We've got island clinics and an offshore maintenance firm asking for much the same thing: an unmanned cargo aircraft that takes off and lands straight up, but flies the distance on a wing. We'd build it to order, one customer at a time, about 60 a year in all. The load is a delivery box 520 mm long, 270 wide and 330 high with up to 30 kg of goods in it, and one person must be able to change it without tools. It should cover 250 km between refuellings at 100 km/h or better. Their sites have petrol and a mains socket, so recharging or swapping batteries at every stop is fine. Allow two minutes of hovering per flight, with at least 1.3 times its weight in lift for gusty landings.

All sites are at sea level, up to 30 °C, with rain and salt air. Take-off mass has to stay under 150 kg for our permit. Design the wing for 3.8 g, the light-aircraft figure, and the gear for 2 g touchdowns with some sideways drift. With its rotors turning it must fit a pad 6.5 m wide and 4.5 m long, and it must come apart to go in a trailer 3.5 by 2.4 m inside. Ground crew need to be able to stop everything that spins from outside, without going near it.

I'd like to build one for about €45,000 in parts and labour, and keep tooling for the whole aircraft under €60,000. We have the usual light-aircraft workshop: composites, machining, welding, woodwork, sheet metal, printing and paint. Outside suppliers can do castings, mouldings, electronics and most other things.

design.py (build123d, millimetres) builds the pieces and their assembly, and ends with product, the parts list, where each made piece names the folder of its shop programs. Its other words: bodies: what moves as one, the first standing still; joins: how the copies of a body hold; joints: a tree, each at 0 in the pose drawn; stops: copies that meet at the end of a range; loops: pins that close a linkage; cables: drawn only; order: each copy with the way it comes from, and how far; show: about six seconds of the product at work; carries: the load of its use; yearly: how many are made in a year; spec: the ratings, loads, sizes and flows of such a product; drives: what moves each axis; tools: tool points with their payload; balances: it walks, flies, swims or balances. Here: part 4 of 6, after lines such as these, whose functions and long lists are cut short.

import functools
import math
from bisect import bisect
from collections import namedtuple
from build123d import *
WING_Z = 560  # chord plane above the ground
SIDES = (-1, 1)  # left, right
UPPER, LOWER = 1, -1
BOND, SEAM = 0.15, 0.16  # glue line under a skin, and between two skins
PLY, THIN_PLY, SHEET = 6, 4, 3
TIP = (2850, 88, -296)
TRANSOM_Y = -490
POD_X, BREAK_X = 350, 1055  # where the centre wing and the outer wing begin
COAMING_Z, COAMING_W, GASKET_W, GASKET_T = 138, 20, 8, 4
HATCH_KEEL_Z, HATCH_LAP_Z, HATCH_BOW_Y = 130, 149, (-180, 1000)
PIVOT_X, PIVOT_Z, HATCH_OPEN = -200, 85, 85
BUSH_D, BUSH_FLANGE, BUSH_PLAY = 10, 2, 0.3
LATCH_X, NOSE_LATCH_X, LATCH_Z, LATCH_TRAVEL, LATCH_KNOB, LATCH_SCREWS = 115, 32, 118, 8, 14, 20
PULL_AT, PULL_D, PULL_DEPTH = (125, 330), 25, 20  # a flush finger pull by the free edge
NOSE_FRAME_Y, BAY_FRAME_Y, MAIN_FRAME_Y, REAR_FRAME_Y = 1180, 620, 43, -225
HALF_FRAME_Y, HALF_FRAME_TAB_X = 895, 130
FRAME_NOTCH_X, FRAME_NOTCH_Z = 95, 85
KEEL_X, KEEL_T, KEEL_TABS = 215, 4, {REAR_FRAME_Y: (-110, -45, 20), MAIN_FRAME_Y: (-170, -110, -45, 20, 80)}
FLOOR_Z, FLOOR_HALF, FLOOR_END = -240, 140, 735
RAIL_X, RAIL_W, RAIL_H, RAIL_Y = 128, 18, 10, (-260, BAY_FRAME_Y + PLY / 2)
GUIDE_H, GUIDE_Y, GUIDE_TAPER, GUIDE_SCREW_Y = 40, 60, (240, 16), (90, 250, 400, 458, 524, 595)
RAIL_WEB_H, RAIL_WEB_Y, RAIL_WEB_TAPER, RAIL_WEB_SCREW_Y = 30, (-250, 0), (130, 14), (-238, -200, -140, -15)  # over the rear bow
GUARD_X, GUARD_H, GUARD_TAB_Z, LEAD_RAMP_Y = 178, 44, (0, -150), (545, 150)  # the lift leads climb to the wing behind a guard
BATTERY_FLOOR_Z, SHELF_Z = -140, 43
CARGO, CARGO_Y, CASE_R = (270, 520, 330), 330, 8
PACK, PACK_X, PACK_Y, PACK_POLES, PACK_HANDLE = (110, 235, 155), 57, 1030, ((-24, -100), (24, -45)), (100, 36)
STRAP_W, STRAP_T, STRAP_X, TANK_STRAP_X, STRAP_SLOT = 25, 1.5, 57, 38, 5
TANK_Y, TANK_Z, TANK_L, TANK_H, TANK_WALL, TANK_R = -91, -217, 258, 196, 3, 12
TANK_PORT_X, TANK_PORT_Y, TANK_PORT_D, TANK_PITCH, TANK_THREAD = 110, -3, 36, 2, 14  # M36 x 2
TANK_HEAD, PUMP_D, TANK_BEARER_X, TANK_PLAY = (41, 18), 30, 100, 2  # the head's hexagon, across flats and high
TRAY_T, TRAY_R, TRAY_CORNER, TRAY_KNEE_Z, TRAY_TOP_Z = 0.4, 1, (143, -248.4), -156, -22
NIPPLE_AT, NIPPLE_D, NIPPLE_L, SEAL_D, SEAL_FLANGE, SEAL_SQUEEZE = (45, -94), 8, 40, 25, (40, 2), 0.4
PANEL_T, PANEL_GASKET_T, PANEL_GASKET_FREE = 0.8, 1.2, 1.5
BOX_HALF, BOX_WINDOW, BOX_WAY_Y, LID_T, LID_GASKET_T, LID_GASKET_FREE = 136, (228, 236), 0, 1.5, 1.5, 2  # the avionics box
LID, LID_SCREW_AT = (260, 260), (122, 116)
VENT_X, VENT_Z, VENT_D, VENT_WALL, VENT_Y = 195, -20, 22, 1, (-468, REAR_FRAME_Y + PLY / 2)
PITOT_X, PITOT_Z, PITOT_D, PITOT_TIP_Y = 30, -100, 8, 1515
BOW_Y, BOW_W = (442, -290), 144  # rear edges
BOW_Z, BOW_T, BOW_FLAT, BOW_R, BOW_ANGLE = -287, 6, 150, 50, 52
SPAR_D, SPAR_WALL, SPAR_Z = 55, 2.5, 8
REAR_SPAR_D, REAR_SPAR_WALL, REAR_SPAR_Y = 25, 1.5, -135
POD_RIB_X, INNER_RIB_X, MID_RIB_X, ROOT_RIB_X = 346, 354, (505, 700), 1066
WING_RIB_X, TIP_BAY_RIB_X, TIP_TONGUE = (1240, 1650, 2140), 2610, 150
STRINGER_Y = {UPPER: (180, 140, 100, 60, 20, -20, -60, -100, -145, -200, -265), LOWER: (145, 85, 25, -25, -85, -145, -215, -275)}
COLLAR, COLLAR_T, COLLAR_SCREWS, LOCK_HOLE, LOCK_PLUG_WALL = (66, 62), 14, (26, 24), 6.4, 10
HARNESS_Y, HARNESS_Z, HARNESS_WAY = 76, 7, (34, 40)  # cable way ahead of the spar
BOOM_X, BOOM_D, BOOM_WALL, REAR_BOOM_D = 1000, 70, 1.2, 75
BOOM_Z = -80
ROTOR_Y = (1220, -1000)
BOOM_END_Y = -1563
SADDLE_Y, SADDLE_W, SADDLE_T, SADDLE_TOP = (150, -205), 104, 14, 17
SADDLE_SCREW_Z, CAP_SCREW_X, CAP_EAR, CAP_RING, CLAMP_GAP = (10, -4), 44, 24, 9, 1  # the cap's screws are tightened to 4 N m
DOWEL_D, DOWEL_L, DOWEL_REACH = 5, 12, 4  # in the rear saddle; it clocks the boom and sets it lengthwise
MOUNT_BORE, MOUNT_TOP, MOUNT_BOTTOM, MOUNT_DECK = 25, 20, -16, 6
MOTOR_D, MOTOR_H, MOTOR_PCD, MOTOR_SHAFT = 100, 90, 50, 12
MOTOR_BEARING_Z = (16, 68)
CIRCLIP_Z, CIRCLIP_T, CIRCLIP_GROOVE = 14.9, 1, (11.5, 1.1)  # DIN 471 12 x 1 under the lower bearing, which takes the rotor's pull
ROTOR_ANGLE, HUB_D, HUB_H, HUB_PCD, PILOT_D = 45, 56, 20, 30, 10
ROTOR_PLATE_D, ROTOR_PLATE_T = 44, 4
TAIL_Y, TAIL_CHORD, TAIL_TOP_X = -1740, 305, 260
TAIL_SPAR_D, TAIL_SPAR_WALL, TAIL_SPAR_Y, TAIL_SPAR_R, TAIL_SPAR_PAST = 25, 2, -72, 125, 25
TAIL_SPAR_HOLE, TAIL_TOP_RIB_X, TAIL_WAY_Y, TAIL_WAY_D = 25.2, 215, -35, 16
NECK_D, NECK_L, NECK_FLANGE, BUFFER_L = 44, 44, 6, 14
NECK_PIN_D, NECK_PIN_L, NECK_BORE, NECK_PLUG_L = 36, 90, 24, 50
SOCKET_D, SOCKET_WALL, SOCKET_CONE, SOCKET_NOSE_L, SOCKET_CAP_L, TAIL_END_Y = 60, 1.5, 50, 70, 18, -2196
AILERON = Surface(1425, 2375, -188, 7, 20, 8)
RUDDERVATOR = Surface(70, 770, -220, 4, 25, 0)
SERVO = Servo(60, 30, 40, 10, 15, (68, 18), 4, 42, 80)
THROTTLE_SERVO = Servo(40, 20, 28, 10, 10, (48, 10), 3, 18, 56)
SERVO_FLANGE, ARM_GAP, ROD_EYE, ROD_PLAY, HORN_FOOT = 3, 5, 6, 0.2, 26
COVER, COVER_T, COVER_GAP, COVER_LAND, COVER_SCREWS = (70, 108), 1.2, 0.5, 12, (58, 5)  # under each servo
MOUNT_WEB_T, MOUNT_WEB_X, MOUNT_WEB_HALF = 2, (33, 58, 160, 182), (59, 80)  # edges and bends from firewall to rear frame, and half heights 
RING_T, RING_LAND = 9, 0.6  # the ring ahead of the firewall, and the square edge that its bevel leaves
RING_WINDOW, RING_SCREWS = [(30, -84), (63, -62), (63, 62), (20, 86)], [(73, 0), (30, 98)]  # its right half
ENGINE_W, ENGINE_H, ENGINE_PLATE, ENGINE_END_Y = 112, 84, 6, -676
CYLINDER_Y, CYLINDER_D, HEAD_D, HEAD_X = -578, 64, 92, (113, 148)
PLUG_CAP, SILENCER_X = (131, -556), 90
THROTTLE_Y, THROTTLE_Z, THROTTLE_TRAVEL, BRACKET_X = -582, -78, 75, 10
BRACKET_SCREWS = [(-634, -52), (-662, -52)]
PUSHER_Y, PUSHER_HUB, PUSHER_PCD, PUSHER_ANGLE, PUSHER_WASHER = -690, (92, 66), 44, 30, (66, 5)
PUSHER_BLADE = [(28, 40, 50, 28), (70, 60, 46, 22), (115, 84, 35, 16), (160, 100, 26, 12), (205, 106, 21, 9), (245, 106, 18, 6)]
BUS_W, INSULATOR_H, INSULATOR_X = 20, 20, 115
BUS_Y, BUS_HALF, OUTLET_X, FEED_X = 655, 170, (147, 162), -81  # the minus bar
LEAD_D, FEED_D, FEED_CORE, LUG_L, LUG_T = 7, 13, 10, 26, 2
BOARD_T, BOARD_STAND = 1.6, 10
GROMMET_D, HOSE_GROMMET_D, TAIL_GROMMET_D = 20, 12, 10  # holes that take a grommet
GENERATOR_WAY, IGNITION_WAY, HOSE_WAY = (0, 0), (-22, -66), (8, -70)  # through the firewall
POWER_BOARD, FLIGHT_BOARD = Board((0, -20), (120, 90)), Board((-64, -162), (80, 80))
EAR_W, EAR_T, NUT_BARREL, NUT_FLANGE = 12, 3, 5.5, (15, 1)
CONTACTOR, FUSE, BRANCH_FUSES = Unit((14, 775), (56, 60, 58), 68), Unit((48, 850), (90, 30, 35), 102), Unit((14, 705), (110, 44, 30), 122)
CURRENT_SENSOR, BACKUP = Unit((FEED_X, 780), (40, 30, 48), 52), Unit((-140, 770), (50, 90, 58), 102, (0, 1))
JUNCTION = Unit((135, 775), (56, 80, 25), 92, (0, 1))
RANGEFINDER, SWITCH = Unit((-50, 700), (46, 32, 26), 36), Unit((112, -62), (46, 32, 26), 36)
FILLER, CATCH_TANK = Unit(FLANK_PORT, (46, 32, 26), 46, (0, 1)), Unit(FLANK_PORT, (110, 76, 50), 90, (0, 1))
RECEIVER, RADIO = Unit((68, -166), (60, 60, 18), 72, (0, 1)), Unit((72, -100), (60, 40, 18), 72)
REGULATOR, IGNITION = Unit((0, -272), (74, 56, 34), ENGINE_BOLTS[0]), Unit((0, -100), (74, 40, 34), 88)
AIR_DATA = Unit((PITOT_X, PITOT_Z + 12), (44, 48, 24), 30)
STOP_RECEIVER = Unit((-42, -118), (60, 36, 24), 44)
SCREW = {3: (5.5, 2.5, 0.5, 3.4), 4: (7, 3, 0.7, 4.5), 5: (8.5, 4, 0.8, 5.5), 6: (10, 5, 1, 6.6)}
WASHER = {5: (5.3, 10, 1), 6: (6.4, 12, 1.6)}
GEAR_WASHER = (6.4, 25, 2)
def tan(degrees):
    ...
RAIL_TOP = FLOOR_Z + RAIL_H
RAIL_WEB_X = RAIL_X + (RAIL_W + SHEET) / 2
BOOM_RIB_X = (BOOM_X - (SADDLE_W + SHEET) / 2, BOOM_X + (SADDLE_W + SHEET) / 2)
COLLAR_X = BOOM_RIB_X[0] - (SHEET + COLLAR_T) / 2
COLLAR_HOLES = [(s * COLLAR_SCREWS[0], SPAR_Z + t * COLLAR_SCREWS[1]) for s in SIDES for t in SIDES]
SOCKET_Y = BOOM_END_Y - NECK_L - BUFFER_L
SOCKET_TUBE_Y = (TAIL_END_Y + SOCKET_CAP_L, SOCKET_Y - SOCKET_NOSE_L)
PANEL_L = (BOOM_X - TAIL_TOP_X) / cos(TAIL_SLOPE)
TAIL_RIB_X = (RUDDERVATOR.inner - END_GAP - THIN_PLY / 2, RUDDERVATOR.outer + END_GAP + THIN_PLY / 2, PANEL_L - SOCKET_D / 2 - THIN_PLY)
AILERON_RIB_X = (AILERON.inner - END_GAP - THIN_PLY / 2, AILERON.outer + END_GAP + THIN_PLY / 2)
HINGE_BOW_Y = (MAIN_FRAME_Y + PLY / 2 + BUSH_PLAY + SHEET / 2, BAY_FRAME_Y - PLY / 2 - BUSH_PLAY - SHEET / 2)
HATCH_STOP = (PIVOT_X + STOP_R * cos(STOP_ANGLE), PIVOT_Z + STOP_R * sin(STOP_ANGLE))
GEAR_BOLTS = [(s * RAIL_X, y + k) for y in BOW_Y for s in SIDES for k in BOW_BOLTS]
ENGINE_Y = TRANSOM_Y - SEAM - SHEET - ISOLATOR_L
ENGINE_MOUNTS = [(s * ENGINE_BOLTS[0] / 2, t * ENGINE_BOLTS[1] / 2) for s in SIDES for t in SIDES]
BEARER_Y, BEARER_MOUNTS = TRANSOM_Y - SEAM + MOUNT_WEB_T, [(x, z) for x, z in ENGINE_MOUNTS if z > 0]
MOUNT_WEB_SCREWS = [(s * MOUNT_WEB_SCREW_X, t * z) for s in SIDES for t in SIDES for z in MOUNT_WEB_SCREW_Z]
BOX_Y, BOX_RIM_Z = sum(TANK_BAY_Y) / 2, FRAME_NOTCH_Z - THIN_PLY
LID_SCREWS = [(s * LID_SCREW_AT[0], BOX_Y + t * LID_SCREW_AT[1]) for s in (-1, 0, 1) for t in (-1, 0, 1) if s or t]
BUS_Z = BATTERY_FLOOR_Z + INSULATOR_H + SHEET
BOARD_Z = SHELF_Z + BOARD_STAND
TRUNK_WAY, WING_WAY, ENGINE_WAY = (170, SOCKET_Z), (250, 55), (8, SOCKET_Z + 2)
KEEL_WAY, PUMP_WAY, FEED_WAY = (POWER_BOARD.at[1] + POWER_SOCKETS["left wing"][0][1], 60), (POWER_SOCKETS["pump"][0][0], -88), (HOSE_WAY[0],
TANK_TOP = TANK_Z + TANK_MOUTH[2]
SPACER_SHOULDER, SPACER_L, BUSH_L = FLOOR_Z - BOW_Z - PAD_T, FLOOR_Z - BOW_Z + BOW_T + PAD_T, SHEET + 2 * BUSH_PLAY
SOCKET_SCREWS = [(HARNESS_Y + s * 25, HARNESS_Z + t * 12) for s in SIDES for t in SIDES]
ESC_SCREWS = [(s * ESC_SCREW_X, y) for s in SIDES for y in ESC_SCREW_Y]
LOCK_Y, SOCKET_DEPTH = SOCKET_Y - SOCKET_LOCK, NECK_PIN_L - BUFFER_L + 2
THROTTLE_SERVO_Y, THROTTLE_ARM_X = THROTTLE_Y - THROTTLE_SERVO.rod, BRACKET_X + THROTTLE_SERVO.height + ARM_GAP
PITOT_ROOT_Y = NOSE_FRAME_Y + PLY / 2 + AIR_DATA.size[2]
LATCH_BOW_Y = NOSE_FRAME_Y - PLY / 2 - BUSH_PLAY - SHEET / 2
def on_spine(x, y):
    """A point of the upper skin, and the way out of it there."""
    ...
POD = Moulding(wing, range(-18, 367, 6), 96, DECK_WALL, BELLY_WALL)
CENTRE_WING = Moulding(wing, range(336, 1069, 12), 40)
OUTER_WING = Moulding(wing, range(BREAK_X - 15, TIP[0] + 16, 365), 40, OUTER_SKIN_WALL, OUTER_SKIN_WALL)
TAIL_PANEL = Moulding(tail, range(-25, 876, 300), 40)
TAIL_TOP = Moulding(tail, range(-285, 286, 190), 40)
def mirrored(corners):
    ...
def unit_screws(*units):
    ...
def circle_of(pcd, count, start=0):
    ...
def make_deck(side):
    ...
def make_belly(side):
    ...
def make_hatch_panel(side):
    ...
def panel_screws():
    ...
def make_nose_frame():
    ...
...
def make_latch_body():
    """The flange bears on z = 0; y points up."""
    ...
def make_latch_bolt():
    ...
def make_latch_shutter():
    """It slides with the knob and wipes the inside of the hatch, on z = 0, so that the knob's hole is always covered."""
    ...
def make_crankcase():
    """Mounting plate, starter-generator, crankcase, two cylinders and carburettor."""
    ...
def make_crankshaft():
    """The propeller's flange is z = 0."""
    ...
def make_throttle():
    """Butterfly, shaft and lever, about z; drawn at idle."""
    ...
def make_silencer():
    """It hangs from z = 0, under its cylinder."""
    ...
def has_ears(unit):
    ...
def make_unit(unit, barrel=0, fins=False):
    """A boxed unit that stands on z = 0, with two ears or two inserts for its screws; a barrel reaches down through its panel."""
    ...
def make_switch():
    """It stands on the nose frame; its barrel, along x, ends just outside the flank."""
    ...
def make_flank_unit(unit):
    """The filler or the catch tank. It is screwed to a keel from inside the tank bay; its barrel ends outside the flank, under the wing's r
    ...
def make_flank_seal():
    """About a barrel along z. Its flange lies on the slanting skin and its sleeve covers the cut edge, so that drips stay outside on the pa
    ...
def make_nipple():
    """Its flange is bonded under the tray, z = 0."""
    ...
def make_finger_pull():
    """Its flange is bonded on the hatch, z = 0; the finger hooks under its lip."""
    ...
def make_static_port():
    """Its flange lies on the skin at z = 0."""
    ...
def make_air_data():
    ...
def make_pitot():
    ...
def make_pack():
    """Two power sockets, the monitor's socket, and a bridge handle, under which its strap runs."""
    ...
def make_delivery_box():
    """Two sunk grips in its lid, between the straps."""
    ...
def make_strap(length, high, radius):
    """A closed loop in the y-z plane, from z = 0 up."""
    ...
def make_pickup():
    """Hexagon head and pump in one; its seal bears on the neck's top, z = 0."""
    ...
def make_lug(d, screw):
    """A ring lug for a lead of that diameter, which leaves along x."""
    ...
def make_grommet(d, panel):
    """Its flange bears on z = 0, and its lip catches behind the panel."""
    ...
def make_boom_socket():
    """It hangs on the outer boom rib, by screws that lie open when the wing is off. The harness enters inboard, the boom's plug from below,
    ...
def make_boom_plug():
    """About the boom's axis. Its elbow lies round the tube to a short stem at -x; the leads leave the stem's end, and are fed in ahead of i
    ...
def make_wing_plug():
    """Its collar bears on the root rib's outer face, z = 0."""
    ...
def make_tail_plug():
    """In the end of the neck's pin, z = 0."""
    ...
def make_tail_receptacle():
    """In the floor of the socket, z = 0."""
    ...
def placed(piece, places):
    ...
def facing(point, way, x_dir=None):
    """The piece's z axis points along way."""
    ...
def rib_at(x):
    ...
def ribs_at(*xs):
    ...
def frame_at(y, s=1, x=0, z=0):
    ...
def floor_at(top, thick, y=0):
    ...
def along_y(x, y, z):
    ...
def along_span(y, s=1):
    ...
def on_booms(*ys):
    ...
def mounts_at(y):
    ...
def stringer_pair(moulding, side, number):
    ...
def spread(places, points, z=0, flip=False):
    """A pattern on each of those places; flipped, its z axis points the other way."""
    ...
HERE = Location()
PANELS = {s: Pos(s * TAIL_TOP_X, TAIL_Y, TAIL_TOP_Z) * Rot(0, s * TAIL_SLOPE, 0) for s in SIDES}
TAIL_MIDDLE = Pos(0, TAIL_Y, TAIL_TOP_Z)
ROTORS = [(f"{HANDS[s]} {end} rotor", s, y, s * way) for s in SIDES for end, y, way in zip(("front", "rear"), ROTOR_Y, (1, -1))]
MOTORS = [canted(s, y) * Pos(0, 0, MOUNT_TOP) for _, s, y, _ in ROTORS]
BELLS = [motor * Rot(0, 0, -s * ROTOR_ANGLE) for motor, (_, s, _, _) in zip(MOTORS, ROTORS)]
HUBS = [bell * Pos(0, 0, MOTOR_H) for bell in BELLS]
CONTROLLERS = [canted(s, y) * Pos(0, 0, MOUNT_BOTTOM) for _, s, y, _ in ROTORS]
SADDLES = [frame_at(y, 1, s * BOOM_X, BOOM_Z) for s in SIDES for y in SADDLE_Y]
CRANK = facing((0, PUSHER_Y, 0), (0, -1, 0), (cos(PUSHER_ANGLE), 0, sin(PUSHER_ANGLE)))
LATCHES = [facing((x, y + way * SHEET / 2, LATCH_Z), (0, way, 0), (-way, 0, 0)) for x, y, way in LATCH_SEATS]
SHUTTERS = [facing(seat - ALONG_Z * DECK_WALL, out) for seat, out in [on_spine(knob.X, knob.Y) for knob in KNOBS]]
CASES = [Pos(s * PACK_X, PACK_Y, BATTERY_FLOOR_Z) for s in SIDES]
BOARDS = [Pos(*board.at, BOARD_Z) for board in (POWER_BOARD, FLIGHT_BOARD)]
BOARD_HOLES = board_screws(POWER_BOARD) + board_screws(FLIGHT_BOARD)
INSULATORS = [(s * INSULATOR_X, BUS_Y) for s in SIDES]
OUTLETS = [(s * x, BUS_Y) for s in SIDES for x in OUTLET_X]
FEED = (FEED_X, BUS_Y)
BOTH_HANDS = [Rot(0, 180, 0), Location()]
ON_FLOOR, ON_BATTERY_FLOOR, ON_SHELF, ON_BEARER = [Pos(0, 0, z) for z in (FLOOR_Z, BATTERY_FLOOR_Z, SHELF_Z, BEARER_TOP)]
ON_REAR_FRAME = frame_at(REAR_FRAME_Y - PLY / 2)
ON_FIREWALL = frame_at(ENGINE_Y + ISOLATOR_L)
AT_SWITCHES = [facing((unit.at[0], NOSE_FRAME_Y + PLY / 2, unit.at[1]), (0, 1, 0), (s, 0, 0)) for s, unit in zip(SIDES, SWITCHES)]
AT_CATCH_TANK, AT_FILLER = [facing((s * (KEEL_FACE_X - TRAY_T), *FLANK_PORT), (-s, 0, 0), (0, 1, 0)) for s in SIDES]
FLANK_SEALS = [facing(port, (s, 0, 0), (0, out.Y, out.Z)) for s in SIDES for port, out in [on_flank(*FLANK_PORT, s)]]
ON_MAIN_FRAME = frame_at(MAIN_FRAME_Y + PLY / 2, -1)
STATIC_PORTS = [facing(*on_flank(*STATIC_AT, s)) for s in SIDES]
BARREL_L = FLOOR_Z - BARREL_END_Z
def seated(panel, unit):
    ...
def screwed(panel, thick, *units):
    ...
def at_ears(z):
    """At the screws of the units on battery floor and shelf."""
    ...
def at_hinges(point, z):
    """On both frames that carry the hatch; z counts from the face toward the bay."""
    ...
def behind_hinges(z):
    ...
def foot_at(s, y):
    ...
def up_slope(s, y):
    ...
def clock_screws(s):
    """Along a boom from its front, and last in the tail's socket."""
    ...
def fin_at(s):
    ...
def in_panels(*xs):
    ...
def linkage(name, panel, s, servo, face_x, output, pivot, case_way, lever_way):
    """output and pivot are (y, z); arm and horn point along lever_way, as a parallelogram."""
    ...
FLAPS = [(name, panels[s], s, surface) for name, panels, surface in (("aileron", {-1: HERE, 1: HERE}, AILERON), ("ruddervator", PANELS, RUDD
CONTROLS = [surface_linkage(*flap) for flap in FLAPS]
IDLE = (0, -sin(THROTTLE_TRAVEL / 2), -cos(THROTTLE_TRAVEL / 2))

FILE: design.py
THROTTLE = linkage("throttle", HERE, 1, THROTTLE_SERVO, BRACKET_X, (THROTTLE_SERVO_Y, THROTTLE_Z), (THROTTLE_Y, THROTTLE_Z), (0, -1, 0), IDLE)


def hinge_halves(way):
    return [panel * facing((s * x, surface.hinge_y, surface.hinge_z), (1, 0, 0), (0, way, 0)) for _, panel, s, surface in FLAPS for x in hinges(surface)]


def servo_screws(servo, links):
    middle = servo.length / 2 - servo.offset
    return spread([link.case for link in links], [(middle + s * servo.holes[0] / 2, t * servo.holes[1] / 2) for s in SIDES for t in SIDES], SERVO_FLANGE)


def cover_at(panel, s, cover):
    across = Vector(1, 0, s * cover.rise).normalized()
    return panel * facing((s * cover.start.X, cover.start.Y, cover.start.Z), across.cross(Vector(0, cover.aft.Y, cover.aft.Z)), across)


COVER_SHAPES = [cover_of(OUTER_WING if surface is AILERON else TAIL_PANEL, surface) for *_, surface in FLAPS]
COVERS = [cover_at(panel, s, cover) for (_, panel, s, _), cover in zip(FLAPS, COVER_SHAPES)]
STRIPS = [place * end for place, cover in zip(COVERS, COVER_SHAPES) for end in cover_ends(cover)]
END_RIB_X = {surface: (surface.inner + THIN_PLY / 2, surface.outer - THIN_PLY / 2) for surface in (AILERON, RUDDERVATOR)}
RUDDERVATORS = [PANELS[-1] * Pos(-RUDDERVATOR.inner - RUDDERVATOR.outer, 0, 0), PANELS[1]]
AT_AIR_DATA = facing((PITOT_X, NOSE_FRAME_Y + PLY / 2, AIR_DATA.at[1]), (0, 1, 0), (-1, 0, 0))
AT_STOP_RECEIVER = facing((STOP_RECEIVER.at[0], NOSE_FRAME_Y + PLY / 2, STOP_RECEIVER.at[1]), (0, 1, 0), (-1, 0, 0))

if __name__ == "__main__":
    assembly = Compound(children=[
        *placed(make_floor(), [floor_at(FLOOR_Z, PLY)]),  # Cargo floor
        *placed(make_rail(), [Pos(s * RAIL_X, 0, FLOOR_Z) for s in SIDES]),  # Rail
        *placed(make_cargo_guide(), ribs_at(RAIL_X + (RAIL_W + SHEET) / 2)),  # Cargo guide
        *placed(make_screw(4, 12), [facing((s * (RAIL_X + RAIL_W / 2 + SHEET), y, FLOOR_Z + RAIL_H / 2), (s, 0, 0)) for s in SIDES for y in GUIDE_SCREW_Y]),  # Guide screw
        *placed(make_rail_web(), ribs_at(RAIL_WEB_X)),  # Rail web
        *placed(make_screw(4, 12), [facing((s * (RAIL_WEB_X + SHEET / 2), y, FLOOR_Z + RAIL_H / 2), (s, 0, 0)) for s in SIDES for y in RAIL_WEB_SCREW_Y]),  # Rail web screw
        *placed(make_lead_guard(), ribs_at(GUARD_X)),  # Lead guard
        *placed(make_nose_frame(), [frame_at(NOSE_FRAME_Y)]),  # Nose frame
        *placed(make_bay_frame(), [frame_at(BAY_FRAME_Y)]),  # Bay frame
        *placed(make_main_frame(), [frame_at(MAIN_FRAME_Y)]),  # Main frame
        *placed(make_rear_frame(), [frame_at(REAR_FRAME_Y)]),  # Rear frame
        *placed(make_half_frame(), [frame_at(HALF_FRAME_Y)]),  # Half frame
        *placed(make_firewall(), [frame_at(TRANSOM_Y - SEAM - SHEET / 2)]),  # Firewall
        *placed(make_firewall_ring(), [frame_at(TRANSOM_Y - SEAM + RING_T / 2)]),  # Firewall ring
        *placed(make_screw(4, 12), spread([frame_at(TRANSOM_Y - SEAM + RING_T, -1)], mirrored(RING_SCREWS))),  # Ring screw
        *placed(make_keel(), ribs_at(KEEL_X)),  # Keel
        *placed(make_collar(False), ribs_at(KEEL_X + (KEEL_T + COLLAR_T) / 2)),  # Keel collar
        *placed(make_grommet(GROMMET_D, KEEL_T), [facing((s * (KEEL_X + KEEL_T / 2), *KEEL_WAY), (s, 0, 0)) for s in SIDES]),  # Keel grommet
        *placed(make_keelson(), [rib_at(0)]),  # Keelson
        *placed(make_longeron(LOWER), [floor_at(0, THIN_PLY) * hand for hand in BOTH_HANDS]),  # Longeron
        *placed(make_longeron(UPPER), [floor_at(THIN_PLY, THIN_PLY) * hand for hand in BOTH_HANDS]),  # Deck longeron
        *placed(make_battery_floor(), [floor_at(BATTERY_FLOOR_Z, PLY)]),  # Battery floor
        *placed(make_shelf(), [floor_at(SHELF_Z, PLY)]),  # Shelf
        *placed(make_box_wall(-1), [rib_at(THIN_PLY / 2 - BOX_HALF)]),  # Left avionics wall
        *placed(make_box_wall(1), [rib_at(BOX_HALF - THIN_PLY / 2)]),  # Right avionics wall
        *placed(make_grommet(GROMMET_D, THIN_PLY), [facing((s * BOX_HALF, *way), (s, 0, 0)) for s in SIDES for way in box_ways(s)]),  # Wall grommet
        *placed(make_grommet(GROMMET_D, PLY), spread([ON_REAR_FRAME], [ENGINE_WAY])),  # Frame grommet
        *placed(make_grommet(HOSE_GROMMET_D, PLY), spread([ON_SHELF], [PUMP_WAY]) + spread([ON_REAR_FRAME], [FEED_WAY])),  # Bay grommet
        *placed(make_box_rim(), [floor_at(FRAME_NOTCH_Z, THIN_PLY)]),  # Avionics rim
        *placed(make_flange_nut(), spread([HERE], LID_SCREWS, BOX_RIM_Z)),  # Lid nut
        *placed(make_box_ring(LID, LID_GASKET_FREE), [floor_at(FRAME_NOTCH_Z + LID_GASKET_FREE, LID_GASKET_FREE)]),  # Lid gasket
        *placed(make_box_lid(), [floor_at(FRAME_NOTCH_Z + LID_GASKET_T + LID_T, LID_T)]),  # Avionics lid
        *placed(make_screw(4, 8), spread([HERE], LID_SCREWS, FRAME_NOTCH_Z + LID_GASKET_T + LID_T)),  # Lid screw
        *placed(make_coaming(), [floor_at(COAMING_Z, PLY)]),  # Coaming
        *placed(make_gasket(), [floor_at(COAMING_Z + GASKET_T, GASKET_T)]),  # Gasket
        *placed(make_deck(-1), [HERE]),  # Left deck
        *placed(make_deck(1), [HERE]),  # Right deck
        *placed(make_belly(-1), [HERE]),  # Left belly
        *placed(make_belly(1), [HERE]),  # Right belly
        *placed(make_vent_pipe(), [along_y(s * VENT_X, 0, VENT_Z) for s in SIDES]),  # Vent pipe

        *placed(make_hatch_panel(-1), [HERE]),  # Left hatch panel
        *placed(make_hatch_panel(1), [HERE]),  # Right hatch panel
        *placed(make_hatch_keel(), [rib_at(0)]),  # Hatch keel
        *placed(make_hatch_bow(HATCH_BOW_Y[0]), [frame_at(HATCH_BOW_Y[0])]),  # Rear hatch bow
        *placed(make_hatch_bow(HATCH_BOW_Y[1]), [frame_at(HATCH_BOW_Y[1])]),  # Front hatch bow
        *placed(make_hinge_bow(HINGE_BOW_Y[0]), [frame_at(HINGE_BOW_Y[0])]),  # Rear hinge bow
        *placed(make_hinge_bow(HINGE_BOW_Y[1]), [frame_at(HINGE_BOW_Y[1])]),  # Front hinge bow
        *placed(make_latch_bow(), [frame_at(LATCH_BOW_Y)]),  # Latch bow
        *placed(make_finger_pull(), [facing(*on_spine(*PULL_AT))]),  # Finger pull
        *placed(make_turned(BUSH), at_hinges((PIVOT_X, PIVOT_Z), 0)),  # Pivot bush
        *placed(make_screw(5, 20), at_hinges((PIVOT_X, PIVOT_Z), BUSH_L + BUSH_FLANGE)),  # Pivot screw
        *placed(make_screw(5, 16), at_hinges(HATCH_STOP, 0)),  # Stop screw
        *placed(make_washer(*WASHER[5]), behind_hinges(0)),  # Hinge washer
        *placed(make_lock_nut(5), behind_hinges(WASHER[5][2])),  # Hinge nut
        *placed(make_latch_body(), LATCHES),  # Latch body
        *placed(make_latch_bolt(), LATCHES),  # Latch bolt
        *placed(make_latch_shutter(), SHUTTERS),  # Latch shutter
        *placed(make_screw(3, 6), spread(LATCHES, [(s * LATCH_SCREWS / 2, 0) for s in SIDES], 3)),  # Latch screw

        *placed(make_bow(), [Pos(0, y, 0) for y in BOW_Y]),  # Landing bow
        *placed(make_turned(SPACER), spread([HERE], GEAR_BOLTS, FLOOR_Z, flip=True)),  # Gear spacer
        *placed(make_gear_bush(), spread([HERE], GEAR_BOLTS, BOW_Z) + spread([HERE], GEAR_BOLTS, BOW_Z - BOW_T, flip=True)),  # Gear bush
        *placed(make_washer(*GEAR_WASHER), spread([HERE], GEAR_BOLTS, FLOOR_Z - SPACER_L, flip=True)),  # Gear washer
        *placed(make_screw(6, 70), spread([HERE], GEAR_BOLTS, FLOOR_Z - SPACER_L - GEAR_WASHER[2], flip=True)),  # Gear screw
        *placed(make_foot(), [foot_at(s, y) for y in BOW_Y for s in SIDES]),  # Foot

        *placed(make_spar(), [along_span(0)]),  # Main spar
        *placed(make_rear_spar(), [along_span(REAR_SPAR_Y)]),  # Rear spar
        *placed(make_centre_rib(POD, POD_RIB_X), ribs_at(POD_RIB_X)),  # Pod rib
        *placed(make_centre_rib(CENTRE_WING, INNER_RIB_X), ribs_at(INNER_RIB_X)),  # Inner rib
        *placed(make_centre_rib(CENTRE_WING, MID_RIB_X[0]), ribs_at(MID_RIB_X[0])),  # Fillet rib
        *placed(make_centre_rib(CENTRE_WING, MID_RIB_X[1]), ribs_at(MID_RIB_X[1])),  # Mid rib
        *placed(make_collar(True), ribs_at(COLLAR_X)),  # Lock collar
        *placed(make_screw(5, 12), [facing((s * x, y, z), (s * t, 0, 0))
                                    for x, t in ((KEEL_X - KEEL_T / 2, -1), (BOOM_RIB_X[0] + SHEET / 2, 1)) for s in SIDES for y, z in COLLAR_HOLES]),  # Collar screw
        *placed(make_screw(6, 20), [facing((s * COLLAR_X, -COLLAR[0] / 2, SPAR_Z), (0, -1, 0)) for s in SIDES]),  # Wing lock screw
        *placed(make_boom_rib(BOOM_RIB_X[0]), ribs_at(BOOM_RIB_X[0])),  # Inner boom rib
        *placed(make_boom_rib(BOOM_RIB_X[1]), ribs_at(BOOM_RIB_X[1])),  # Outer boom rib
        *placed(make_saddle(), SADDLES),  # Saddle
        *placed(make_screw(5, 12), [facing((s * BOOM_X + t * (SADDLE_W / 2 + SHEET), y, z), (t, 0, 0))
                                    for s in SIDES for t in SIDES for y in SADDLE_Y for z in SADDLE_SCREW_Z]),  # Saddle screw
        *placed(make_boom_socket(), [Pos(s * BOOM_X, HARNESS_Y, 0) * Rot(0, 0, 90 - 90 * s) for s in SIDES]),  # Boom socket
        *placed(make_screw(4, 10), [facing((s * BREAK_X, y, z), (s, 0, 0)) for s in SIDES for y, z in SOCKET_SCREWS]),  # Socket screw
        *placed(make_dowel(), [Pos(s * BOOM_X, SADDLE_Y[1], BOOM_Z + BOOM_D / 2 - DOWEL_REACH) for s in SIDES]),  # Saddle dowel
        *stringer_pair(CENTRE_WING, UPPER, 0),  # First centre stringer
        *stringer_pair(CENTRE_WING, UPPER, 1),  # Second centre stringer
        *stringer_pair(CENTRE_WING, UPPER, 2),  # Third centre stringer
        *stringer_pair(CENTRE_WING, UPPER, 3),  # Fourth centre stringer
        *stringer_pair(CENTRE_WING, UPPER, 4),  # Fifth centre stringer
        *stringer_pair(CENTRE_WING, UPPER, 5),  # Sixth centre stringer
        *stringer_pair(CENTRE_WING, UPPER, 6),  # Seventh centre stringer
        *stringer_pair(CENTRE_WING, UPPER, 7),  # Eighth centre stringer
        *stringer_pair(CENTRE_WING, UPPER, 8),  # Ninth centre stringer
        *stringer_pair(CENTRE_WING, UPPER, 9),  # Tenth centre stringer
        *stringer_pair(CENTRE_WING, UPPER, 10),  # Eleventh centre stringer
        *stringer_pair(CENTRE_WING, LOWER, 0),  # First lower centre stringer
        *stringer_pair(CENTRE_WING, LOWER, 1),  # Second lower centre stringer
        *stringer_pair(CENTRE_WING, LOWER, 2),  # Third lower centre stringer
        *stringer_pair(CENTRE_WING, LOWER, 3),  # Fourth lower centre stringer
        *stringer_pair(CENTRE_WING, LOWER, 4),  # Fifth lower centre stringer
        *stringer_pair(CENTRE_WING, LOWER, 5),  # Sixth lower centre stringer
        *stringer_pair(CENTRE_WING, LOWER, 6),  # Seventh lower centre stringer
        *stringer_pair(CENTRE_WING, LOWER, 7),  # Eighth lower centre stringer
        *placed(make_nose_strip(CENTRE_WING), BOTH_HANDS),  # Centre nose strip
        *placed(make_centre_skin(-1, UPPER), [HERE]),  # Left upper centre skin
        *placed(make_centre_skin(-1, LOWER), [HERE]),  # Left lower centre skin
        *placed(make_centre_skin(1, UPPER), [HERE]),  # Right upper centre skin
        *placed(make_centre_skin(1, LOWER), [HERE]),  # Right lower centre skin

        *placed(make_outer_spar(), [along_span(0, s) for s in SIDES]),  # Outer spar
        *placed(make_tip_spar(), [along_span(0, s) for s in SIDES]),  # Tip spar
        *placed(make_drag_tube(), [along_span(REAR_SPAR_Y, s) for s in SIDES]),  # Drag tube
        *placed(make_lock_plug(), [along_span(0, s) * Pos(0, 0, COLLAR_X) for s in SIDES]),  # Lock plug
        *placed(make_wing_rib(ROOT_RIB_X, PLY), ribs_at(ROOT_RIB_X)),  # Root rib
        *placed(make_wing_rib(WING_RIB_X[0]), ribs_at(WING_RIB_X[0])),  # First wing rib
        *placed(make_wing_rib(AILERON_RIB_X[0]), ribs_at(AILERON_RIB_X[0])),  # Second wing rib
        *placed(make_wing_rib(WING_RIB_X[1]), ribs_at(WING_RIB_X[1])),  # Third wing rib
        *placed(make_wing_servo_rib(), ribs_at(servo_rib_x(AILERON))),  # Wing servo rib
        *placed(make_wing_rib(WING_RIB_X[2]), ribs_at(WING_RIB_X[2])),  # Fifth wing rib
        *placed(make_wing_rib(AILERON_RIB_X[1]), ribs_at(AILERON_RIB_X[1])),  # Sixth wing rib
        *placed(make_tip_bay_rib(), ribs_at(TIP_BAY_RIB_X)),  # Seventh wing rib
        *placed(make_tip_rib(), ribs_at(TIP[0] - THIN_PLY / 2)),  # Tip rib
        *placed(make_tip_web(), [frame_at(0, s) for s in SIDES]),  # Tip web
        *stringer_pair(OUTER_WING, UPPER, 0),  # First wing stringer
        *stringer_pair(OUTER_WING, UPPER, 1),  # Second wing stringer
        *stringer_pair(OUTER_WING, UPPER, 2),  # Third wing stringer
        *stringer_pair(OUTER_WING, UPPER, 3),  # Fourth wing stringer
        *stringer_pair(OUTER_WING, UPPER, 4),  # Fifth wing stringer
        *stringer_pair(OUTER_WING, UPPER, 5),  # Sixth wing stringer
        *stringer_pair(OUTER_WING, UPPER, 6),  # Seventh wing stringer
        *stringer_pair(OUTER_WING, UPPER, 7),  # Eighth wing stringer
        *stringer_pair(OUTER_WING, UPPER, 8),  # Ninth wing stringer
        *stringer_pair(OUTER_WING, UPPER, 9),  # Tenth wing stringer
        *stringer_pair(OUTER_WING, UPPER, 10),  # Eleventh wing stringer
        *stringer_pair(OUTER_WING, LOWER, 0),  # First lower wing stringer
        *stringer_pair(OUTER_WING, LOWER, 1),  # Second lower wing stringer
        *stringer_pair(OUTER_WING, LOWER, 2),  # Third lower wing stringer
        *stringer_pair(OUTER_WING, LOWER, 3),  # Fourth lower wing stringer
        *stringer_pair(OUTER_WING, LOWER, 4),  # Fifth lower wing stringer
        *stringer_pair(OUTER_WING, LOWER, 5),  # Sixth lower wing stringer
        *stringer_pair(OUTER_WING, LOWER, 6),  # Seventh lower wing stringer
        *stringer_pair(OUTER_WING, LOWER, 7),  # Eighth lower wing stringer
        *placed(make_nose_strip(OUTER_WING), BOTH_HANDS),  # Wing nose strip
        *placed(make_fixed_web(OUTER_WING, AILERON), [frame_at(web_y(AILERON)[0], s) for s in SIDES]),  # Wing web
        *placed(make_wing_plug(), [facing((s * (ROOT_RIB_X + PLY / 2), HARNESS_Y, HARNESS_Z), (s, 0, 0)) for s in SIDES]),  # Wing plug
        *placed(make_wing_skin(-1, UPPER), [HERE]),  # Left upper wing skin
        *placed(make_wing_skin(-1, LOWER), [HERE]),  # Left lower wing skin
        *placed(make_wing_skin(1, UPPER), [HERE]),  # Right upper wing skin
        *placed(make_wing_skin(1, LOWER), [HERE]),  # Right lower wing skin

        *placed(make_moving_web(OUTER_WING, AILERON), [frame_at(web_y(AILERON)[1], s) for s in SIDES]),  # Aileron web
        *placed(make_end_rib(OUTER_WING, AILERON, END_RIB_X[AILERON][0]), ribs_at(END_RIB_X[AILERON][0])),  # Inner aileron rib
        *placed(make_end_rib(OUTER_WING, AILERON, END_RIB_X[AILERON][1]), ribs_at(END_RIB_X[AILERON][1])),  # Outer aileron rib
        *placed(make_horn(OUTER_WING, AILERON), ribs_at(horn_x(AILERON))),  # Aileron horn
        *placed(make_surface_skin(OUTER_WING, AILERON, UPPER, -1), [HERE]),  # Left upper aileron skin
        *placed(make_surface_skin(OUTER_WING, AILERON, LOWER, -1), [HERE]),  # Left lower aileron skin
        *placed(make_surface_skin(OUTER_WING, AILERON, UPPER), [HERE]),  # Right upper aileron skin
        *placed(make_surface_skin(OUTER_WING, AILERON, LOWER), [HERE]),  # Right lower aileron skin
        *placed(make_hinge_half(True), hinge_halves(1)),  # Hinge fork
        *placed(make_hinge_half(False), hinge_halves(-1)),  # Hinge eye
        *placed(make_servo_case(SERVO), [link.case for link in CONTROLS]),  # Servo
        *placed(make_servo_arm(SERVO), [link.arm for link in CONTROLS]),  # Servo arm
        *placed(make_screw(4, 8), servo_screws(SERVO, CONTROLS)),  # Servo screw
        *placed(make_cover_strip(), STRIPS),  # Cover strip
        *placed(make_servo_cover(OUTER_WING, AILERON, -1), COVERS[0:1]),  # Left aileron servo cover
        *placed(make_servo_cover(OUTER_WING, AILERON, 1), COVERS[1:2]),  # Right aileron servo cover
        *placed(make_servo_cover(TAIL_PANEL, RUDDERVATOR, -1), COVERS[2:3]),  # Left ruddervator servo cover
        *placed(make_servo_cover(TAIL_PANEL, RUDDERVATOR, 1), COVERS[3:4]),  # Right ruddervator servo cover
        *placed(make_button_screw(3, 5), spread(STRIPS, cover_screws(), COVER_T)),  # Cover screw
        *placed(make_pushrod(SERVO), [link.rod for link in CONTROLS]),  # Pushrod
        *placed(make_shoulder_screw(), [link.pins[0] for link in CONTROLS + [THROTTLE]]),  # Arm pin
        *placed(make_shoulder_screw(), [link.pins[1] for link in CONTROLS + [THROTTLE]]),  # Horn pin

        *placed(make_boom(-1), on_booms(0)[:1]),  # Left boom
        *placed(make_boom(1), on_booms(0)[1:]),  # Right boom
        *placed(make_rear_boom(-1), on_booms(0)[:1]),  # Left rear boom
        *placed(make_rear_boom(1), on_booms(0)[1:]),  # Right rear boom
        *placed(make_button_screw(4, 6), clock_screws(-1) + clock_screws(1)),  # Clocking screw
        *placed(make_boom_plug(), [Pos(s * BOOM_X, HARNESS_Y, BOOM_Z) * Rot(0, 0, 90 - 90 * s) for s in SIDES]),  # Boom plug
        *placed(make_saddle_cap(), SADDLES),  # Saddle cap
        *placed(make_screw(6, 35), [saddle * facing((t * CAP_SCREW_X, -CAP_EAR, 0), (0, -1, 0)) for saddle in SADDLES for t in SIDES]),  # Cap screw
        *placed(make_mount(False), mounts_at(ROTOR_Y[0])),  # Front mount
        *placed(make_mount(True), mounts_at(ROTOR_Y[1])),  # Rear mount
        *placed(make_motor_base(), MOTORS),  # Motor stator
        *placed(make_windings(), MOTORS),  # Motor windings
        *placed(make_motor_bearing(), [motor * Pos(0, 0, z) for motor in MOTORS for z in MOTOR_BEARING_Z]),  # Motor bearing
        *placed(make_motor_bell(), BELLS),  # Motor bell

        *placed(make_motor_circlip(), [bell * Pos(0, 0, CIRCLIP_Z) for bell in BELLS]),  # Motor circlip
        *placed(make_screw(6, 16), spread(MOTORS, circle_of(MOTOR_PCD, 4, 45), -MOUNT_DECK, flip=True)),  # Motor screw
        *placed(make_speed_controller(), CONTROLLERS),  # Speed controller
        *placed(make_screw(4, 10), spread(CONTROLLERS, ESC_SCREWS, -3, flip=True)),  # Controller screw
        *placed(make_rotor(*ROTORS[0][1::2]), HUBS[0:1]),  # Left front rotor
        *placed(make_rotor(*ROTORS[1][1::2]), HUBS[1:2]),  # Left rear rotor
        *placed(make_rotor(*ROTORS[2][1::2]), HUBS[2:3]),  # Right front rotor
        *placed(make_rotor(*ROTORS[3][1::2]), HUBS[3:4]),  # Right rear rotor
        *placed(make_rotor_plate(), spread(HUBS, [(0, 0)], HUB_H)),  # Rotor plate
        *placed(make_screw(5, 35), spread(HUBS, circle_of(HUB_PCD, 4), HUB_H + ROTOR_PLATE_T)),  # Rotor screw

        *placed(make_neck(), on_booms(BOOM_END_Y)),  # Tail neck
        *placed(make_tail_plug(), on_booms(BOOM_END_Y - NECK_L - NECK_PIN_L)),  # Tail plug
        *placed(make_turned(BUFFER), on_booms(SOCKET_Y)),  # Neck ring
        *placed(make_socket_nose(), on_booms(SOCKET_Y)),  # Socket nose
        *placed(make_tail_receptacle(), on_booms(SOCKET_Y - SOCKET_DEPTH)),  # Tail receptacle
        *placed(make_lock_screw(), [facing((s * BOOM_X, LOCK_Y, BOOM_Z - SOCKET_D / 2), (0, 0, -1)) for s in SIDES]),  # Tail lock screw
        *placed(make_socket_tube(), [up_slope(s, 0) for s in SIDES]),  # Socket tube
        *placed(make_spar_seat(), [up_slope(s, TAIL_Y + TAIL_SPAR_Y) for s in SIDES]),  # Spar seat
        *placed(make_turned(SOCKET_CAP), on_booms(SOCKET_TUBE_Y[0])),  # Socket cap
        *placed(make_grommet(TAIL_GROMMET_D, 2), [PANELS[s] * facing((s * (PANEL_L - SOCKET_D / 2), TAIL_WAY_Y, 0), (-s, 0, 0)) for s in SIDES]),  # Tail grommet
        *placed(make_fin(), [fin_at(s) for s in SIDES]),  # Fin
        *placed(make_tail_spar(), [TAIL_MIDDLE * Pos(0, TAIL_SPAR_Y, 0)]),  # Tail spar
        *placed(make_tail_rib(), in_panels(*TAIL_RIB_X) + [TAIL_MIDDLE * place for place in ribs_at(TAIL_TOP_RIB_X)]),  # Tail rib
        *placed(make_tail_rib(True), in_panels(servo_rib_x(RUDDERVATOR))),  # Tail servo rib
        *placed(make_fixed_web(TAIL_PANEL, RUDDERVATOR), [PANELS[s] * frame_at(web_y(RUDDERVATOR)[0], s) for s in SIDES]),  # Tail web
        *placed(make_nose_strip(TAIL_PANEL), [PANELS[s] * hand for s, hand in zip(SIDES, BOTH_HANDS)]),  # Tail nose strip
        *placed(make_nose_strip(TAIL_TOP), [TAIL_MIDDLE]),  # Tail top nose strip
        *placed(make_tail_skin(-1, UPPER), [PANELS[-1]]),  # Left upper tail skin
        *placed(make_tail_skin(-1, LOWER), [PANELS[-1]]),  # Left lower tail skin
        *placed(make_tail_skin(1, UPPER), [PANELS[1]]),  # Right upper tail skin
        *placed(make_tail_skin(1, LOWER), [PANELS[1]]),  # Right lower tail skin
        *placed(make_tail_top_skin(UPPER), [TAIL_MIDDLE]),  # Upper tail top skin
        *placed(make_tail_top_skin(LOWER), [TAIL_MIDDLE]),  # Lower tail top skin
        *placed(make_moving_web(TAIL_PANEL, RUDDERVATOR), [place * frame_at(web_y(RUDDERVATOR)[1]) for place in RUDDERVATORS]),  # Ruddervator web
        *placed(make_end_rib(TAIL_PANEL, RUDDERVATOR, 0), in_panels(*END_RIB_X[RUDDERVATOR])),  # Ruddervator rib
        *placed(make_horn(TAIL_PANEL, RUDDERVATOR), in_panels(horn_x(RUDDERVATOR))),  # Ruddervator horn
        *placed(make_surface_skin(TAIL_PANEL, RUDDERVATOR, UPPER), RUDDERVATORS),  # Upper ruddervator skin
        *placed(make_surface_skin(TAIL_PANEL, RUDDERVATOR, LOWER), RUDDERVATORS),  # Lower ruddervator skin

        *placed(make_grommet(GROMMET_D, SHEET), spread([ON_FIREWALL], [GENERATOR_WAY, IGNITION_WAY])),  # Round grommet
        *placed(make_grommet(HOSE_GROMMET_D, SHEET), spread([ON_FIREWALL], [HOSE_WAY])),  # Hose grommet
        *placed(make_turned(BEARER_BUSH), spread([ON_REAR_FRAME], BEARER_MOUNTS, -PLY)),  # Bearer bush
        *placed(make_bearer(), [along_y(x, BEARER_Y, z) for x, z in BEARER_MOUNTS]),  # Upper bearer
        *placed(make_mount_web(), BOTH_HANDS),  # Mount web
        *placed(make_flange_nut(), spread([ON_REAR_FRAME], MOUNT_WEB_SCREWS, -PLY)),  # Mount nut
        *placed(make_screw(4, 10), spread([ON_REAR_FRAME], MOUNT_WEB_SCREWS, MOUNT_WEB_T)),  # Mount screw
        *placed(make_lock_nut(6), [along_y(x, BEARER_Y, z) for x, z in ENGINE_MOUNTS if z < 0]),  # Isolator nut
        *placed(make_washer(*WASHER[6]), spread([ON_REAR_FRAME], BEARER_MOUNTS, -PLY, flip=True)),  # Bearer washer
        *placed(make_screw(6, 20), spread([ON_REAR_FRAME], BEARER_MOUNTS, -PLY - WASHER[6][2], flip=True)),  # Bearer screw
        *placed(make_isolator(), spread([ON_FIREWALL], ENGINE_MOUNTS)),  # Isolator
        *placed(make_washer(*WASHER[6]), spread([frame_at(ENGINE_Y)], ENGINE_MOUNTS, ENGINE_PLATE)),  # Engine washer
        *placed(make_screw(6, 16), spread([frame_at(ENGINE_Y)], ENGINE_MOUNTS, ENGINE_PLATE + WASHER[6][2])),  # Engine screw
        *placed(make_crankcase(), [HERE]),  # Engine
        *placed(make_crankshaft(), [CRANK]),  # Crankshaft
        *placed(make_silencer(), [Pos(s * SILENCER_X, CYLINDER_Y, -CYLINDER_D / 2) for s in SIDES]),  # Silencer
        *placed(make_throttle(), [facing((0, THROTTLE_Y, THROTTLE_Z), (1, 0, 0), IDLE)]),  # Throttle
        *placed(make_servo_bracket(), [rib_at(BRACKET_X - SHEET / 2)]),  # Servo bracket
        *placed(make_screw(4, 12), spread([rib_at(BRACKET_X)], BRACKET_SCREWS)),  # Bracket screw
        *placed(make_servo_case(THROTTLE_SERVO), [THROTTLE.case]),  # Throttle servo
        *placed(make_servo_arm(THROTTLE_SERVO), [THROTTLE.arm]),  # Throttle servo arm
        *placed(make_screw(3, 6), servo_screws(THROTTLE_SERVO, [THROTTLE])),  # Throttle servo screw
        *placed(make_pushrod(THROTTLE_SERVO), [THROTTLE.rod]),  # Throttle rod
        *placed(make_propeller(PUSHER_BLADE, -1, PUSHER_HUB, PUSHER_PCD, 6, rake=-tan(PUSHER_ANGLE)), spread([CRANK], [(0, 0)], PUSHER_HUB[1], flip=True)),  # Pusher
        *placed(make_pusher_plate(), spread([CRANK], [(0, 0)], PUSHER_HUB[1])),  # Pusher plate
        *placed(make_screw(5, 80), spread([CRANK], circle_of(PUSHER_PCD, 6), PUSHER_HUB[1] + PUSHER_WASHER[1])),  # Pusher screw

        *placed(make_tray(), [HERE]),  # Tank tray
        *placed(make_nipple(), [Pos(*NIPPLE_AT, TRAY_CORNER[1])]),  # Drain nipple
        *placed(make_tank_bearer(), ribs_at(TANK_BEARER_X)),  # Tank bearer
        *placed(make_tank(), [Pos(0, TANK_Y, TANK_Z)]),  # Tank
        *placed(make_flank_unit(FILLER), [AT_FILLER]),  # Filler
        *placed(make_flank_unit(CATCH_TANK), [AT_CATCH_TANK]),  # Catch tank
        *placed(make_flank_seal(), FLANK_SEALS),  # Flank seal
        *placed(make_screw(4, 8), spread([AT_FILLER], unit_screws(FILLER._replace(at=(0, 0))), EAR_T)),  # Filler screw
        *placed(make_screw(4, 8), spread([AT_CATCH_TANK], unit_screws(CATCH_TANK._replace(at=(0, 0))), EAR_T)),  # Catch tank screw
        *placed(make_pickup(), [Pos(TANK_PORT_X, TANK_PORT_Y, TANK_TOP)]),  # Fuel pickup
        *placed(make_flange_nut(), spread([ON_MAIN_FRAME], panel_screws(), -PLY)),  # Panel nut
        *placed(make_tank_panel(PANEL_GASKET_FREE, gasket=True), [ON_MAIN_FRAME * Pos(0, 0, PANEL_GASKET_FREE / 2)]),  # Panel gasket
        *placed(make_tank_panel(PANEL_T), [ON_MAIN_FRAME * Pos(0, 0, PANEL_GASKET_T + PANEL_T / 2)]),  # Tank panel
        *placed(make_screw(4, 8), spread([ON_MAIN_FRAME], panel_screws(), PANEL_GASKET_T + PANEL_T)),  # Panel screw
        *placed(make_strap(TANK_L, TANK_Z + TANK_H - FLOOR_Z + PLY, TANK_R), [Pos(s * TANK_STRAP_X, TANK_Y, FLOOR_Z - PLY) for s in SIDES]),  # Tank strap
        *placed(make_delivery_box(), [Pos(0, CARGO_Y, RAIL_TOP)]),  # Delivery module
        *placed(make_strap(CARGO[1], PLY + RAIL_H + CARGO[2], CASE_R), [Pos(s * STRAP_X, CARGO_Y, FLOOR_Z - PLY) for s in SIDES]),  # Cargo strap
        *placed(make_pack(), CASES),  # Lift pack
        *placed(make_strap(PACK[1], PLY + PACK[2], CASE_R), spread(CASES, [(0, 0)], -PLY)),  # Pack strap

        *placed(make_minus_bar(), [floor_at(BUS_Z, SHEET, BUS_Y)]),  # Minus bar
        *placed(make_pillar(20, INSULATOR_H, 5), spread([ON_BATTERY_FLOOR], INSULATORS)),  # Insulator
        *placed(make_screw(5, 12), spread([ON_BATTERY_FLOOR], INSULATORS, -PLY, flip=True)),  # Insulator screw
        *placed(make_screw(5, 10), spread([HERE], INSULATORS, BUS_Z)),  # Bar screw
        *placed(make_lug(LEAD_D, 5), [Pos(x, y, BUS_Z) * Rot(0, 0, -90) for x, y in OUTLETS]),  # Lug
        *placed(make_lug(FEED_CORE, 6), [Pos(*FEED, BUS_Z) * Rot(0, 0, 90)]),  # Feed lug
        *placed(make_screw(5, 12), spread([HERE], OUTLETS, BUS_Z + LUG_T)),  # Lug screw
        *placed(make_lock_nut(5), spread([HERE], OUTLETS, BUS_Z - SHEET, flip=True)),  # Lug nut
        *placed(make_screw(6, 16), spread([HERE], [FEED], BUS_Z + LUG_T)),  # Feed screw
        *placed(make_lock_nut(6), spread([HERE], [FEED], BUS_Z - SHEET, flip=True)),  # Feed nut
        *placed(make_unit(FUSE), seated(ON_BATTERY_FLOOR, FUSE)),  # Main fuse
        *placed(make_unit(CONTACTOR), seated(ON_BATTERY_FLOOR, CONTACTOR)),  # Contactor
        *placed(make_unit(BRANCH_FUSES), seated(ON_BATTERY_FLOOR, BRANCH_FUSES)),  # Branch fuse block
        *placed(make_unit(CURRENT_SENSOR), seated(ON_BATTERY_FLOOR, CURRENT_SENSOR)),  # Current sensor
        *placed(make_unit(BACKUP), seated(ON_BATTERY_FLOOR, BACKUP)),  # Backup battery
        *placed(make_unit(JUNCTION), seated(ON_BATTERY_FLOOR, JUNCTION)),  # Junction box
        *placed(make_flange_nut(), at_ears(-PLY)),  # Flange nut
        *placed(make_screw(4, 10), at_ears(EAR_T)),  # Ear screw
        *placed(make_unit(RANGEFINDER, BARREL_L), seated(ON_FLOOR, RANGEFINDER)),  # Rangefinder
        *placed(make_screw(4, 12), screwed(ON_FLOOR, PLY, RANGEFINDER)),  # Floor screw
        *placed(make_switch(), AT_SWITCHES[:1]),  # Arming plug
        *placed(make_switch(), AT_SWITCHES[1:]),  # Ignition switch
        *placed(make_screw(4, 12), [screw for place in AT_SWITCHES for screw in screwed(place, PLY, SWITCH._replace(at=(0, 0)))]),  # Switch screw
        *placed(make_unit(REGULATOR, fins=True), seated(ON_BEARER, REGULATOR)),  # Regulator
        *placed(make_screw(4, 12), spread([ON_BEARER], unit_screws(REGULATOR), EAR_T)),  # Engine bay screw
        *placed(make_unit(IGNITION), seated(ON_FIREWALL, IGNITION)),  # Ignition box
        *placed(make_screw(4, 8), spread([ON_FIREWALL], unit_screws(IGNITION), EAR_T)),  # Ignition screw
        *placed(make_air_data(), [AT_AIR_DATA]),  # Air data unit
        *placed(make_screw(4, 12), screwed(AT_AIR_DATA, PLY, AIR_DATA._replace(at=(0, 0)))),  # Air data screw
        *placed(make_unit(STOP_RECEIVER), [AT_STOP_RECEIVER]),  # Stop receiver
        *placed(make_screw(4, 12), screwed(AT_STOP_RECEIVER, PLY, STOP_RECEIVER._replace(at=(0, 0)))),  # Stop receiver screw
        *placed(make_pitot(), [along_y(PITOT_X, PITOT_ROOT_Y, PITOT_Z)]),  # Pitot tube
        *placed(make_static_port(), STATIC_PORTS),  # Static port
        *placed(make_unit(RECEIVER), seated(ON_SHELF, RECEIVER)),  # Satellite receiver
        *placed(make_unit(RADIO), seated(ON_SHELF, RADIO)),  # Radio
        *placed(make_board(POWER_BOARD), BOARDS[:1]),  # Power board
        *placed(make_board(FLIGHT_BOARD), BOARDS[1:]),  # Flight board
        *placed(make_pillar(7, BOARD_STAND, 3), spread([ON_SHELF], BOARD_HOLES)),  # Board damper
        *placed(make_screw(3, 10), spread([ON_SHELF], BOARD_HOLES, -PLY, flip=True)),  # Damper screw
        *placed(make_screw(3, 5), spread([HERE], BOARD_HOLES, BOARD_Z + BOARD_T)),  # Board screw
    ])


# ---------------------------------------------------------------- the product

def copies(name, count=1, lot=0):
    """The names of count copies of a piece: the first lot, the second lot, ..."""
    return [f"{name}-{lot * count + k + 1}" for k in range(count)]


def one(name, index=0):
    return f"{name}-{index + 1}"


def point(place):
    return list(Vector(place.position if isinstance(place, Location) else place) + Vector(0, 0, WING_Z))


def axis_of(place, way=(0, 0, 1)):
    return list((place * Pos(way)).position - place.position)


def made(material, finish, *names):
    return {name: {"folder": name.lower().replace(" ", "_"), "material": material, "finish": finish} for name in names}


def standard(sizes):
    return {name: {"bought": size} for size, names in sizes.items() for name in names}


def bought(what, grams, finish, material, threads=(), **more):
    return {"bought": what, "grams": grams, "finish": finish, "material": material, **({"threads": list(threads)} if threads else {}), **more}


def thread(d, start, way, length, male=False, pitch=None):
    return {"male": male, "d": d, "pitch": pitch or SCREW[d][2], "from": list(start), "to": list(Vector(start) + Vector(way) * length)}


def tapped(d, points, z, length):
    return [thread(d, (x, y, z), (0, 0, math.copysign(1, length)), abs(length)) for x, y in points]


def boxed(what, grams, unit, finish="dark grey plastic"):
    if has_ears(unit):
        return bought(what, grams, finish, "PA6-GF30")
    return bought(f"{what}, brass inserts M4", grams, finish, "PA6-GF30", tapped(4, unit_screws(unit._replace(at=(0, 0))), 0, 9))


def pillar(what, grams, finish, material, d, length):
    return bought(what, grams, finish, material, tapped(d, [(0, 0)], 0, length / 2 - 0.5) + tapped(d, [(0, 0)], length, 0.5 - length / 2))


def both(*names):
    return [f"{hand} {name}" for name in names for hand in ("Left", "Right")]


def stringers(name, side):
    counts = "First Second Third Fourth Fifth Sixth Seventh Eighth Ninth Tenth Eleventh".split()
    return [f"{count} {'lower ' * (side == LOWER)}{name} stringer" for count in counts[:len(STRINGER_Y[side])]]


def skins(hand, name):
    return [f"{hand.title()} {side} {name} skin-1" for side in ("upper", "lower")]


GREY, BLACK, ENGINE_GREY = "#909194 paint", "#232428 plastic", "#9a9b9e paint"
ALUMINIUM, STEEL = "aluminium 6061-T6", "alloy steel 42CrMo4"
MOTOR = "brushless outrunner motor 100 x 90, 89 V, 90 Kv, 40 mohm, 7.5 kW at the shaft (12.5 kW peak), with Hall sensor and bullet plugs"
ENGINE = "two-stroke petrol motor, flat twin 200 cc 15 kW, with 28 V 600 W starter-generator, carburettor and silencers"
BIG_SERVO, SMALL_SERVO = "servo 60 x 30, 18 to 32 V, 1.6 A, 5 N m, steel gears, PWM", "servo 40 x 20, 12 V, 1 N m, steel gears, PWM"
STUD_HINGE, LATCH, STRAP = "stud hinge 5 mm, steel pin", "slide bolt latch 5 mm with a ball detent, which holds it shut or open", "webbing strap 25 mm with cam buckle"

PIECES = {
    **made("PC-ABS", GREY, *both("deck", "belly", "hatch panel"), *both(*[f"{side} {name} skin" for side in ("upper", "lower") for name in ("centre", "wing", "aileron", "tail")]),
           *[f"{side} {name} skin" for side in ("Upper", "Lower") for name in ("tail top", "ruddervator")]),
    **made("plywood", "plywood", "Cargo floor", "Battery floor", "Shelf", "Nose frame", "Bay frame", "Main frame", "Rear frame", "Half frame", "Keelson", "Longeron", "Deck longeron",
           "Pod rib", "Inner rib", "Mid rib", "Root rib", "First wing rib", "Third wing rib", "Fifth wing rib", "Seventh wing rib", "Tip web", "Rear hatch bow", "Front hatch bow",
           "Fillet rib", "Lead guard", "Firewall ring", "Tank bearer", *both("avionics wall"), "Avionics rim",
           *[piece for name in ("centre", "wing") for side in (UPPER, LOWER) for piece in stringers(name, side)], *[f"{name} nose strip" for name in ("Centre", "Wing", "Tail", "Tail top")]),
    **made("plywood", GREY, "Coaming", "Second wing rib", "Sixth wing rib", "Tip rib", "Wing web", "Aileron web", "Inner aileron rib", "Outer aileron rib", "Tail rib",
           "Tail web", "Ruddervator web", "Ruddervator rib"),
    **made("plywood", "#55565a paint", "Hatch keel"),
    **made(ALUMINIUM, GREY, *both("rear boom"), "Front mount", "Rear mount", "Tail neck", "Socket nose", "Socket tube", "Fin", "Vent pipe", "Firewall"),
    **made(ALUMINIUM, "aluminium", "Rail", "Rear hinge bow", "Front hinge bow", "Gear spacer", "Inner boom rib", "Outer boom rib", "Lock collar", "Lock plug", "Saddle", "Saddle cap",
           "Keel", "Keel collar", "Bearer bush",
           "Wing servo rib", "Tail servo rib", "Aileron horn", "Ruddervator horn", "Spar seat", "Tail spar", "Upper bearer", "Latch bow", "Servo bracket", "Pusher plate", "Cover strip"),
    **made("aluminium 5052-H32", GREY, *both("aileron servo cover", "ruddervator servo cover")),
    **made("aluminium 5052-H32", "aluminium", "Mount web", "Tank tray", "Tank panel"),
    **made(ALUMINIUM, "black anodised aluminium", "Rotor plate"),
    **made("aluminium 7075-T6", "aluminium", "Main spar", "Rear spar", "Outer spar", "Tip spar", "Drag tube", "Cargo guide", "Rail web"),
    **made("aluminium 7075-T6", GREY, *both("boom"), "Landing bow"),
    **made("acetal (POM)", BLACK, "Neck ring"),
    **made("PA6", BLACK, "Socket cap"),
    **made("brass C360", "brass", "Pivot bush"),
    **made("copper", "copper", "Minus bar"),
    **made("foam", "dark grey foam", "Gasket", "Lid gasket"),
    **made("rubber NBR", "black rubber", "Panel gasket"),
    **made("PC", "clear", "Avionics lid"),
    **made("PA6", "#e6e2d3 plastic", "Tank"),
    **made("FR4", "green plastic", "Power board", "Flight board"),
    **standard({
        "ISO4762 M3x5": ["Board screw"], "ISO4762 M3x6": ["Latch screw", "Throttle servo screw"], "ISO4762 M3x10": ["Damper screw"], "ISO4762 M4x8": ["Servo screw", "Ignition screw", "Filler screw", "Catch tank screw", "Panel screw", "Lid screw"],
        "ISO4762 M4x10": ["Socket screw", "Controller screw", "Ear screw", "Mount screw"],
        "ISO4762 M4x12": ["Bracket screw", "Floor screw", "Switch screw", "Engine bay screw", "Air data screw", "Stop receiver screw", "Guide screw", "Rail web screw", "Ring screw"], "ISO7380 M3x5": ["Cover screw"], "ISO7380 M4x6": ["Clocking screw"],
        "ISO4762 M5x10": ["Bar screw"], "ISO4762 M5x12": ["Saddle screw", "Collar screw", "Insulator screw", "Lug screw"], "ISO4762 M5x16": ["Stop screw"],
        "ISO4762 M5x20": ["Pivot screw"], "ISO4762 M5x80": ["Pusher screw"], "ISO4762 M6x16": ["Motor screw", "Engine screw", "Feed screw"], "ISO4762 M6x20": ["Bearer screw", "Wing lock screw"],
        "ISO4762 M6x35": ["Cap screw"], "ISO4762 M6x70": ["Gear screw"], "ISO10642 M6x20": ["Tail lock screw"], "ISO2338 5x12": ["Saddle dowel"],
        "ISO7089 M5": ["Hinge washer"], "ISO7089 M6": ["Engine washer", "Bearer washer"], "ISO7040 M5": ["Hinge nut", "Lug nut"], "ISO7040 M6": ["Feed nut", "Isolator nut"]}),
    "Gear washer": bought("washer 6.4 x 25 x 2", 7, "steel", "stainless steel 304"),
    "Gear bush": bought("flanged rubber bush 10 x 14, flange 24 x 7, 70 Shore A", 3, "black rubber", "rubber NBR"),
    **{f"{name} nut": bought("bonding flange nut M4, barrel 5.5 x 5.5", 2, "steel", "stainless steel 304", tapped(4, [(0, 0)], -NUT_FLANGE[1], PLY + 0.5))
       for name in ("Flange", "Mount", "Panel", "Lid")},
    "Rotor screw": {"bought": "ISO4762 M5x35", "finish": "blackened steel"},
    **{name: bought("shoulder screw 4 x 6.4, M3", 2, "steel", STEEL, [thread(3, (0, 0, 0), (0, 0, -1), SHEET, male=True)]) for name in ("Arm pin", "Horn pin")},

    "Motor stator": bought(MOTOR, 950, BLACK, "electrical steel M270-35A", tapped(6, circle_of(MOTOR_PCD, 4, 45), 0, 11)),
    "Motor windings": bought(MOTOR, 420, "copper", "copper"),
    "Motor bearing": bought(MOTOR, 22, "steel", "bearing steel 100Cr6"),
    "Motor bell": bought(MOTOR, 690, BLACK, STEEL, tapped(5, circle_of(HUB_PCD, 4), MOTOR_H, -12)),
